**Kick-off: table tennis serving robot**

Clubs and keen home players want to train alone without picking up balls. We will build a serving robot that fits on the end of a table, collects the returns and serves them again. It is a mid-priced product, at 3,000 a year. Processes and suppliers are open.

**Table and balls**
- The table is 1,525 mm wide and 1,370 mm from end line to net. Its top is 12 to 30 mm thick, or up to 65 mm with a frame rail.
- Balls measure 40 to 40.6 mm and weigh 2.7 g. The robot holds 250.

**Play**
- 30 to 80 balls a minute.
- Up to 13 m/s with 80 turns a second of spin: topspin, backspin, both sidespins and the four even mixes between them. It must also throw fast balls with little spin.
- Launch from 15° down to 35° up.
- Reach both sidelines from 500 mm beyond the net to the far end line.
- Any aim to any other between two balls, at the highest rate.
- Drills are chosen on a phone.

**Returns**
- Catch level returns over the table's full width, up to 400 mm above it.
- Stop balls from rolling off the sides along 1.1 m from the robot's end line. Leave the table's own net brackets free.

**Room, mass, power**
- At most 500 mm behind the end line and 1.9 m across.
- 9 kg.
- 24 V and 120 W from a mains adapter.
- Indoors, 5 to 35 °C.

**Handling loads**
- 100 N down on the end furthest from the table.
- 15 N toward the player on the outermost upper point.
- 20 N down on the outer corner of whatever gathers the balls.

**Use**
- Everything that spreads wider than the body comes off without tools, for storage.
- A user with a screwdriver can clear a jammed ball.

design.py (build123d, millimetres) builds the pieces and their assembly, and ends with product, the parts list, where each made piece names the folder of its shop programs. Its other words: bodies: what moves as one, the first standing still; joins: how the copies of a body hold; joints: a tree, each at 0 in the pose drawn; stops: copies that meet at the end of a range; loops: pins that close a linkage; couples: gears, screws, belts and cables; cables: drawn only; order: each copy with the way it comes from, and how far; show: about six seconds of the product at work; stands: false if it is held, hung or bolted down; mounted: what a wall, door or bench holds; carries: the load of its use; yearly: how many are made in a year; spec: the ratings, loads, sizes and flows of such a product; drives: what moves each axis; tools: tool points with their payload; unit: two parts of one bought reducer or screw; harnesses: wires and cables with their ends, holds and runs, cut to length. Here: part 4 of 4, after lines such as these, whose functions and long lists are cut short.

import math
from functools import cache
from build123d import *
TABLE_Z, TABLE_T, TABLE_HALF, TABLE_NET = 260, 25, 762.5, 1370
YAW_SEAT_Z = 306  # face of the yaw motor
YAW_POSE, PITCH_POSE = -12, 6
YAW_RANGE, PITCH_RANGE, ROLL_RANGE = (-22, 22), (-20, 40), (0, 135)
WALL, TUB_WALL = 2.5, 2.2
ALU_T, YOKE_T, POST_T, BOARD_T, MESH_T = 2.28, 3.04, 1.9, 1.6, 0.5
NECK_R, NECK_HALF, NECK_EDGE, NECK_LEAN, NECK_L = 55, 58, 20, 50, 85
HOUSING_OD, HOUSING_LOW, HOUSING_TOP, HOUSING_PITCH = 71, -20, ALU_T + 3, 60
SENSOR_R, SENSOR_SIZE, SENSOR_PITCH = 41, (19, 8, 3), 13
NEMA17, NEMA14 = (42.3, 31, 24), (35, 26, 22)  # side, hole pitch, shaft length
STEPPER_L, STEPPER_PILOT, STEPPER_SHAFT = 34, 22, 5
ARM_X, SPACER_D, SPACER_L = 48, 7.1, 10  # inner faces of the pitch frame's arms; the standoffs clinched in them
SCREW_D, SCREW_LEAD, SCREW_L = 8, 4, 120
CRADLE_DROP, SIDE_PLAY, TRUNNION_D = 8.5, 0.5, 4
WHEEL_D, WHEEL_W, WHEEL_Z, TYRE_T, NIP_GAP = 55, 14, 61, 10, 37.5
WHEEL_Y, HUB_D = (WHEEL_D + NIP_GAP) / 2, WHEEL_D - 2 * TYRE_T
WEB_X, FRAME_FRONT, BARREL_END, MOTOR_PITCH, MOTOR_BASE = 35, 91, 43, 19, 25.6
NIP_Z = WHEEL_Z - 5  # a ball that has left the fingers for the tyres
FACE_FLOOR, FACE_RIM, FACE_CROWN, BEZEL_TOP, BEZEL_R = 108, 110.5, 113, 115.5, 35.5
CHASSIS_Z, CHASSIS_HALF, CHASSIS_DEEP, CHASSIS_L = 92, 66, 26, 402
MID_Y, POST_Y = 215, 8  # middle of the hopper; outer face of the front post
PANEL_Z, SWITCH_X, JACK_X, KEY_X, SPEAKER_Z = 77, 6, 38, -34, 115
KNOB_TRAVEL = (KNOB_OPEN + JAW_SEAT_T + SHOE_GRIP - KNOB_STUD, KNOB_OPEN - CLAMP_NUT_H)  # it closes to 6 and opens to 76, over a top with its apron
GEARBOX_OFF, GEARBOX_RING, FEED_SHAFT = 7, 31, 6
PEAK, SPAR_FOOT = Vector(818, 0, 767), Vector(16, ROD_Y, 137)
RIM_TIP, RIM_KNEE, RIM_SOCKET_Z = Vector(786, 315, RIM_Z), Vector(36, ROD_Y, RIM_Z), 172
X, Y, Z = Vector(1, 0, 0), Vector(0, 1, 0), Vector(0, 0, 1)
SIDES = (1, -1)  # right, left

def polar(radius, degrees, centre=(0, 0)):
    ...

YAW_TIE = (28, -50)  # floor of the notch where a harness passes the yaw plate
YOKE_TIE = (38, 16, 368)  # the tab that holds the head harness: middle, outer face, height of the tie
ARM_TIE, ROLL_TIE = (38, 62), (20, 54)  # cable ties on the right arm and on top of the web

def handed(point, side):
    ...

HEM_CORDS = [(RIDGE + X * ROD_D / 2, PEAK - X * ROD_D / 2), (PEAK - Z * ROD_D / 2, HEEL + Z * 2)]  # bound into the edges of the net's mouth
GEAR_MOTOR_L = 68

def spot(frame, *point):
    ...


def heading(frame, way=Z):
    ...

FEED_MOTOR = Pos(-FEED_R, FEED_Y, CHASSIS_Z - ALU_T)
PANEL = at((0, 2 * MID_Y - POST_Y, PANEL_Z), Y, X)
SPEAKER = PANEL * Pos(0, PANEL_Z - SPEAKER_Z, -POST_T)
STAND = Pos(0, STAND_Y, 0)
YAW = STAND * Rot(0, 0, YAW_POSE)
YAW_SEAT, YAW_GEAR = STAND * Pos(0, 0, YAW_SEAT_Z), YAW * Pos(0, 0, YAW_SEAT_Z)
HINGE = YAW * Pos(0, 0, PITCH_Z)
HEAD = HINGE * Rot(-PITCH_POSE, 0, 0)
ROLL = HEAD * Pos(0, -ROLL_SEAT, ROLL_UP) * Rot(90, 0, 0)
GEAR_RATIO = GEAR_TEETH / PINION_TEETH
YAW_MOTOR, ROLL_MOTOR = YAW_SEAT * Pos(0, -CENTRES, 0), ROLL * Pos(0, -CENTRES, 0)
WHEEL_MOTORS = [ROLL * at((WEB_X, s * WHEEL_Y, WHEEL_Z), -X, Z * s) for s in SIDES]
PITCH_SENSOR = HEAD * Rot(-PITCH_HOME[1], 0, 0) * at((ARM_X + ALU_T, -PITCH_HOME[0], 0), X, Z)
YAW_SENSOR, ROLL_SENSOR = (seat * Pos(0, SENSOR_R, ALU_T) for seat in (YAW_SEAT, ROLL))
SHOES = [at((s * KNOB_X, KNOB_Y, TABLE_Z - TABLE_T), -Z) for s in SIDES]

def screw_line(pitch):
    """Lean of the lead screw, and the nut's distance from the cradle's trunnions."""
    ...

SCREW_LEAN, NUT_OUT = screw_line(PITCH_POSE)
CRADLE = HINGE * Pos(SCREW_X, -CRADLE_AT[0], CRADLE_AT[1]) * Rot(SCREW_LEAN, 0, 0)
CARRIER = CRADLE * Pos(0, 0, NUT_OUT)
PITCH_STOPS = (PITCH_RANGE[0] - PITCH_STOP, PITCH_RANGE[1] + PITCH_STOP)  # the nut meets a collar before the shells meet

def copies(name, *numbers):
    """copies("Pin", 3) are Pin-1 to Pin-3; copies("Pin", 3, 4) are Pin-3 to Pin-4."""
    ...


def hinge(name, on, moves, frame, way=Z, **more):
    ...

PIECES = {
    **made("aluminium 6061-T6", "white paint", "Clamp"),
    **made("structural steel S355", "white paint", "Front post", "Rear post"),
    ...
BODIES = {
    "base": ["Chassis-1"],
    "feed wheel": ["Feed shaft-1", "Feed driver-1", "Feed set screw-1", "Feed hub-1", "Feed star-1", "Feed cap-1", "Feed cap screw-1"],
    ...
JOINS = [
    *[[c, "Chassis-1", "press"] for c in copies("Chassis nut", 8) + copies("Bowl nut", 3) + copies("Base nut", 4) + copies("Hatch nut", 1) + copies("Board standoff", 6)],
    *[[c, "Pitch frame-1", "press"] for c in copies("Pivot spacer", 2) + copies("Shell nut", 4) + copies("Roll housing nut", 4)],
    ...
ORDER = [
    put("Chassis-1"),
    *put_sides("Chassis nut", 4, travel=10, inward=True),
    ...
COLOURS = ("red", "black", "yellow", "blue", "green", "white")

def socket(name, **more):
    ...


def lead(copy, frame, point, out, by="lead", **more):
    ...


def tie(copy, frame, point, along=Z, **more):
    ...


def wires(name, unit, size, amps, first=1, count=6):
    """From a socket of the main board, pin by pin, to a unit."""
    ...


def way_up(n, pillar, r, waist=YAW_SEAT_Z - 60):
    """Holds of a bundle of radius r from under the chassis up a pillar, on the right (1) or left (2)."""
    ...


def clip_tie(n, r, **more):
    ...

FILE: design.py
def neck_plug(out, mates, **more):
    """One half of the plug pair in the column, at which the head comes off."""
    return lead("Pillar-2", STAND, (HOUSING_PITCH / 2, YAW_TIE[1] - 3, YAW_SEAT_Z - 66), out, "Micro-Fit 2x10", row=[0, 1, 0], mates=mates, **more)


def wheel_plug(side, outward, mates):
    """One half of the plug pair behind a wheel motor."""
    return lead("Wheel frame-1", ROLL, (WEB_X + ALU_T + 5, side * 30, WHEEL_Z + 16), Y * side * outward, "JST SM 3", row=heading(ROLL), mates=mates, keyed="it reaches its own mate only")


HEAD_ON = "Cradle trunnion-2"  # the head is wired before its shells close; its tail is tied and plugged after this step
PHASES = {"upper": "UVW", "lower": "UWV"}  # on pins 1 to 3 of the two like motors: V and W are crossed for the lower one, so that the wheels counter-rotate
HEAD_WIRES = [*[[net, start, f"{wheel}.{PHASES[wheel].index(net[-1]) + 1}", *rest] for wheel, first in zip(PHASES, (1, 4)) for net, start, _, *rest in wires("wheels", wheel, "AWG26", 1.7, first, 3)],
              *wires("roll", "roll motor", "AWG26", 0.8), *wires("head home", "pitch sensor", "AWG28", 0.01, 1, 3), *wires("head home", "roll sensor", "AWG28", 0.01, 4), *wires("lamp", "face", "AWG28", 0.04)]

# Supply: 24 V, 5 A from the mains adapter, through the socket, the rocker switch and a 5 A fuse; the switch cuts all drives.
#   24 V feeds the six drivers and, through a 200 mA fuse, the lamp board; 3.3 V, 2 A from an AP63203 feeds controller, sensors and amplifier.
#   A brake chopper on the main board takes what the throwing wheels give back as they slow.
# Column and head harness: wheel motors (DRV10983, 1.7 A each, on plugs of their own), roll motor (TMC2226, 0.8 A), pitch and roll home sensors, lamps and shot counter.
# Pedestal harness: yaw and pitch motors (TMC2226, 1 A and 1.3 A), yaw home sensor.
# Feed lead: gear motor (DRV8870, 1 A) and its encoder. Own leads: pairing key, loudspeaker (PAM8302).
HARNESSES = [
    {"name": "Column", "after": "Board screw-6",
     "ends": {**{name: socket(name) for name in ("lamp", "head home", "roll", "wheels")}, "neck": neck_plug(-Z, "Head.neck")},
     "holds": way_up(1, "Pillar-2", 2.9, CHASSIS_Z + 88),
     "runs": [*[[name, free, "fan"] for name, free in (("lamp", 60), ("head home", 45), ("roll", 36), ("wheels", 65))], {"via": ["fan", 95, "foot", 26, "waist"], "cover": "ties"}, ["waist", 60, "neck"]],
     "wires": [[net, start, f"neck.{pin}", *rest] for pin, (net, start, _, *rest) in enumerate(HEAD_WIRES, 1)]},
    {"name": "Head", "after": "Standoff screw-2",
     "ends": {"neck": neck_plug(Z, "Column.neck", after=HEAD_ON),
              "roll motor": lead("Roll motor-1", ROLL_MOTOR, (NEMA14[0] / 2, 0, 4.5 - STEPPER_L), X),
              "pitch sensor": lead("Home sensor-2", PITCH_SENSOR, (-SENSOR_SIZE[0] / 2, 0, 1.8), -X),
              "roll sensor": lead("Home sensor-3", ROLL_SENSOR, (0, SENSOR_SIZE[1] / 2, 1.8), Y),
              **{wheel: wheel_plug(s, -1, f"{wheel.title()} wheel.plug") for wheel, s in zip(PHASES, SIDES)},
              "face": {"board": "Lamp board-1", "ref": "J1"}},
     "holds": {"plate": clip_tie(1, 2.9, after=HEAD_ON), "yoke": tie("Yoke-1", YAW, (YOKE_TIE[0], -YOKE_TIE[1] - 2.9, YOKE_TIE[2]), after=HEAD_ON),
               "arm": tie("Pitch frame-1", HEAD, (ARM_X - 2.9, -ARM_TIE[0], ARM_TIE[1]), Vector(0, *polar(1, 180 - NECK_LEAN))),
               "web": clip_tie(3, 2.3),
               "thrower": tie("Wheel frame-1", ROLL, (WEB_X + ALU_T + 2.1, 0, WHEEL_Z - 6))},
     "runs": [["neck", 65, "plate", 90, "yoke", 155, spot(HEAD, YOKE_TIE[0], -6, 0), "arm", 100, spot(ROLL, 36, 36, -28), "web", 110, spot(ROLL, 46, 34, 28), "thrower"],
              ["arm", 75, spot(HEAD, 36, -58, 50), "roll motor"], ["arm", 150, spot(HEAD, 34, -20, 60), spot(HEAD, 44, 10, 30), spot(HEAD, 50, 26, -12), "pitch sensor"], ["web", 50, "roll sensor"],
              *[["thrower", 33, wheel] for wheel in PHASES], ["thrower", 36, "face"]],
     "wires": [[net, f"neck.{pin}", *rest] for pin, (net, _, *rest) in enumerate(HEAD_WIRES, 1)]},
    *[{"name": f"{wheel.title()} wheel", "after": "Standoff screw-2",
       "ends": {"plug": wheel_plug(s, 1, f"Head.{wheel}"), "motor": lead(f"Wheel stator-{n}", ROLL, (WEB_X - 2, s * WHEEL_Y, WHEEL_Z + MOTOR_BASE / 2), Z)},
       "runs": [["plug", 45, spot(ROLL, WEB_X + 3, s * 54, WHEEL_Z + 28), "motor"]],
       "wires": [[f"{wheel.upper()}_{phase}", f"plug.{pin}", f"motor.{pin}", f"AWG26 {COLOURS[pin - 1]} silicone", 1.7] for pin, phase in enumerate(PHASES[wheel], 1)]}
      for n, (wheel, s) in enumerate(zip(PHASES, SIDES), 1)],
    {"name": "Pedestal", "after": HEAD_ON,
     "ends": {**{name: socket(name) for name in ("yaw", "yaw home", "pitch")},
              "yaw motor": lead("Yaw motor-1", YAW_MOTOR, (-NEMA17[0] / 2, 0, 4.5 - STEPPER_L), -X),
              "pitch motor": lead("Pitch motor-1", CRADLE, (-NEMA17[0] / 2, 0, 4.5 - STEPPER_L - CRADLE_DROP), -X),
              "yaw sensor": lead("Home sensor-1", YAW_SENSOR, (0, 1.5, 0), -Z)},
     "holds": {**way_up(2, "Pillar-4", 2.2), "plate": clip_tie(2, 2.2)},
     "runs": [*[[name, 42, "fan"] for name in ("yaw", "yaw home", "pitch")], ["fan", 95, "foot", 93, "waist", 64, "plate", 135, "pitch motor"], ["waist", 45, "yaw motor"],
              ["waist", 135, spot(YAW_SEAT, -39, -28, -42), spot(YAW_SEAT, -30, 4, -40), spot(YAW_SEAT, -14, 30, -32), "yaw sensor"]],
     "wires": [*wires("yaw", "yaw motor", "AWG26", 1), *wires("pitch", "pitch motor", "AWG26", 1.3), *wires("yaw home", "yaw sensor", "AWG28", 0.01)]},
    {"name": "Feed", "after": "Board screw-6",
     "ends": {"feed": socket("feed"), "motor": lead("Feed motor-1", FEED_MOTOR, (0, 16 - GEARBOX_OFF, 5 - GEAR_MOTOR_L), Y)},
     "runs": [["feed", 100, "motor"]], "wires": wires("feed", "motor", "AWG26", 1)},
    {"name": "Power", "after": "Board screw-6",
     "ends": {"power": socket("power"),
              "inlet": lead("Power socket-1", PANEL, (JACK_X, -2, -18.5), -Z, "solder", row=[0, 0, 1], pitch=4),
              "switch": lead("Power switch-1", PANEL, (SWITCH_X, 0, -17.1), -Z, "solder", row=[-1, 0, 0], pitch=7)},
     "holds": {"fork": {"at": spot(PANEL, 22, 24, -42), "along": [0, 0.6, 0.8]}},
     "runs": [["power", 38, "fork"], ["fork", 42, "inlet"], ["fork", 42, "switch"]],
     "wires": [["DC", "inlet.1", "switch.1", "AWG20 red silicone", 5], ["VIN", "switch.2", "power.1", "AWG20 red silicone", 5], ["GND", "inlet.2", "power.2", "AWG20 black silicone", 5]]},
    {"name": "Key", "after": "Board screw-6",
     "ends": {"key": socket("key"), "button": lead("Pairing key-1", PANEL, (KEY_X, 0, -18.5), -Z, "solder", row=[0, 0, 1], pitch=4)},
     "runs": [["key", 80, "button"]], "wires": wires("key", "button", "AWG26", 0.01)},
    {"name": "Sound", "after": "Board screw-6",
     "ends": {"speaker": socket("speaker"), "coil": lead("Loudspeaker-1", SPEAKER, (-12, 0, -3.5), -Z)},
     "runs": [["speaker", 105, spot(PANEL, -16, 0, -38), "coil"]], "wires": wires("speaker", "coil", "AWG26", 0.3)},
]

product = {
    "name": "Table tennis serving robot",
    "yearly": 3000,
    "pieces": PIECES,
    "bodies": BODIES,
    "joins": JOINS,
    "joints": [
        hinge("feed", "base", "feed wheel", FEED_MOTOR),
        hinge("yaw", "base", "yoke", YAW_SEAT, range=[a - YAW_POSE for a in YAW_RANGE]),
        hinge("yaw rotor", "base", "yaw pinion", YAW_MOTOR),
        hinge("pitch", "yoke", "head", HINGE, -X, range=[a - PITCH_POSE for a in PITCH_RANGE]),
        hinge("cradle swing", "yoke", "cradle", CRADLE, X, range=[-11, 3]),
        hinge("pitch rotor", "cradle", "lead screw", CRADLE),
        hinge("nut travel", "cradle", "nut", CARRIER, type="slide", range=[round(screw_line(a)[1] - NUT_OUT + spare, 1) for a, spare in zip(PITCH_RANGE, (-0.2, 0.2))]),
        hinge("roll", "head", "thrower", ROLL, range=list(ROLL_RANGE)),
        hinge("roll rotor", "head", "roll pinion", ROLL_MOTOR),
        hinge("upper wheel", "thrower", "upper wheel", WHEEL_MOTORS[0], Z),
        hinge("lower wheel", "thrower", "lower wheel", WHEEL_MOTORS[1], -Z),
        hinge("shot", "thrower", "ball", ROLL * Pos(0, 0, NIP_Z), type="slide", range=[0, 1200], loose=True),
        *[hinge(name, "base", name, shoe, type="screw", pitch=1.25, range=[round(mm * 360 / 1.25) for mm in KNOB_TRAVEL]) for name, shoe in zip(("right knob", "left knob"), SHOES)],
    ],
    "stops": [{"joint": name, "at": round(mm * 360 / 1.25), "between": between} for n, name in enumerate(("right knob", "left knob"), 1)
              for mm, between in zip(KNOB_TRAVEL, ([f"Star knob-{n}", "Clamp-1"], [f"Clamp shoe-{n}", f"Clamp nut-{n}"]))]
    + [{"joint": "pitch", "at": stop - PITCH_POSE, "between": between} for stop, between in zip(PITCH_STOPS, (["Lead nut screw-1", "Stop collar-1"], ["Lead nut-1", "Stop collar-2"]))],
    "loops": [{"between": ["nut", "head"], "at": spot(CARRIER, 0, 0, 0), "axis": heading(HINGE, X)}],
    "couples": [
        {"follows": "yaw rotor", "drive": "yaw", "ratio": -GEAR_RATIO, "between": ["Pinion-1", "Yaw spindle-1"]},
        {"follows": "roll rotor", "drive": "roll", "ratio": -GEAR_RATIO, "between": ["Pinion-2", "Roll barrel-1"]},
        {"follows": "pitch rotor", "drive": "nut travel", "ratio": -360 / SCREW_LEAD, "between": ["Lead screw-1", "Lead nut-1"], "unit": True},
    ],
    "drives": [  # steppers are rated at half of their holding torque; without power the head stays put, as it turns its screw back with 7 mN m against a detent of 12
        {"joint": "feed", "by": ["Feed motor-1", "Feed shaft-1"], "rated": 0.7, "peak": 2, "speed": 135},
        {"joint": "yaw", "by": ["Yaw motor-1", "Yaw motor shaft-1"], "rated": 0.6, "peak": 1.15, "speed": 67},
        {"joint": "pitch", "by": ["Pitch motor-1", "Lead screw-1"], "rated": 2.3, "peak": 3.5, "speed": 91},
        {"joint": "roll", "by": ["Roll motor-1", "Roll motor shaft-1"], "rated": 0.4, "peak": 0.8, "speed": 205},
        {"joint": "upper wheel", "by": ["Wheel stator-1", "Wheel rotor-1"], "rated": 0.035, "peak": 0.06, "speed": 60000},
        {"joint": "lower wheel", "by": ["Wheel stator-2", "Wheel rotor-2"], "rated": 0.035, "peak": 0.06, "speed": 60000},
    ],
    "tools": [{"on": "Outlet liner-1", "at": spot(ROLL, 0, 0, BEZEL_TOP), "payload_kg": 0.0027}],
    "harnesses": HARNESSES,
    "cables": [{"d": 4, "finish": "#55595a fabric", "through": [["base", [round(v, 1) for v in handed(p, s)], [round(v, 3) for v in handed(b - a, s).normalized()]] for p in (a, b)]}
               for a, b in HEM_CORDS for s in SIDES],
    "order": ORDER,
    "show": [
        {"move": {"upper wheel": 720, "lower wheel": 360, "yaw": -10, "pitch": 30}, "seconds": 1.2, "light": True},
        {"move": {"upper wheel": 1800, "lower wheel": 900, "yaw": 32, "pitch": 4, "roll": 135}, "seconds": 1.4},
        {"move": {"upper wheel": 2880, "lower wheel": 1440, "yaw": 20, "pitch": -25, "roll": 60}, "seconds": 1.2},
        {"move": {"upper wheel": 3960, "lower wheel": 1980, "feed": 90, "yaw": 0, "pitch": 0, "roll": 0}, "seconds": 1.2},
        {"move": {"upper wheel": 5400, "lower wheel": 2700, "feed": 180, "shot": 1200}, "seconds": 1, "steady": True},
    ],
    "stands": False,
    "mounted": ["Jaw pad-1", *copies("Clamp shoe", 2)],
    "carries": [{"on": ["Hopper-1"], "newtons": 7}],  # 250 balls
    "spec": {"grams": 9000, "volts": 24, "watts": 120,
             "loads": [  # a hand that leans on the far end, a pull on a side net, a hand on a trough's outer corner
                 {"on": "Rear post-1", "newtons": 100, "way": [0, 0, -1], "at": [0, 2 * MID_Y - POST_Y, TABLE_Z - TUB_WALL]},
                 {"on": "Spar rod-1", "newtons": 15, "way": [0, -1, 0], "at": list(PEAK)},
                 {"on": "Rim rod-1", "newtons": 20, "way": [0, 0, -1], "at": list(RIM_TIP)}]},
}
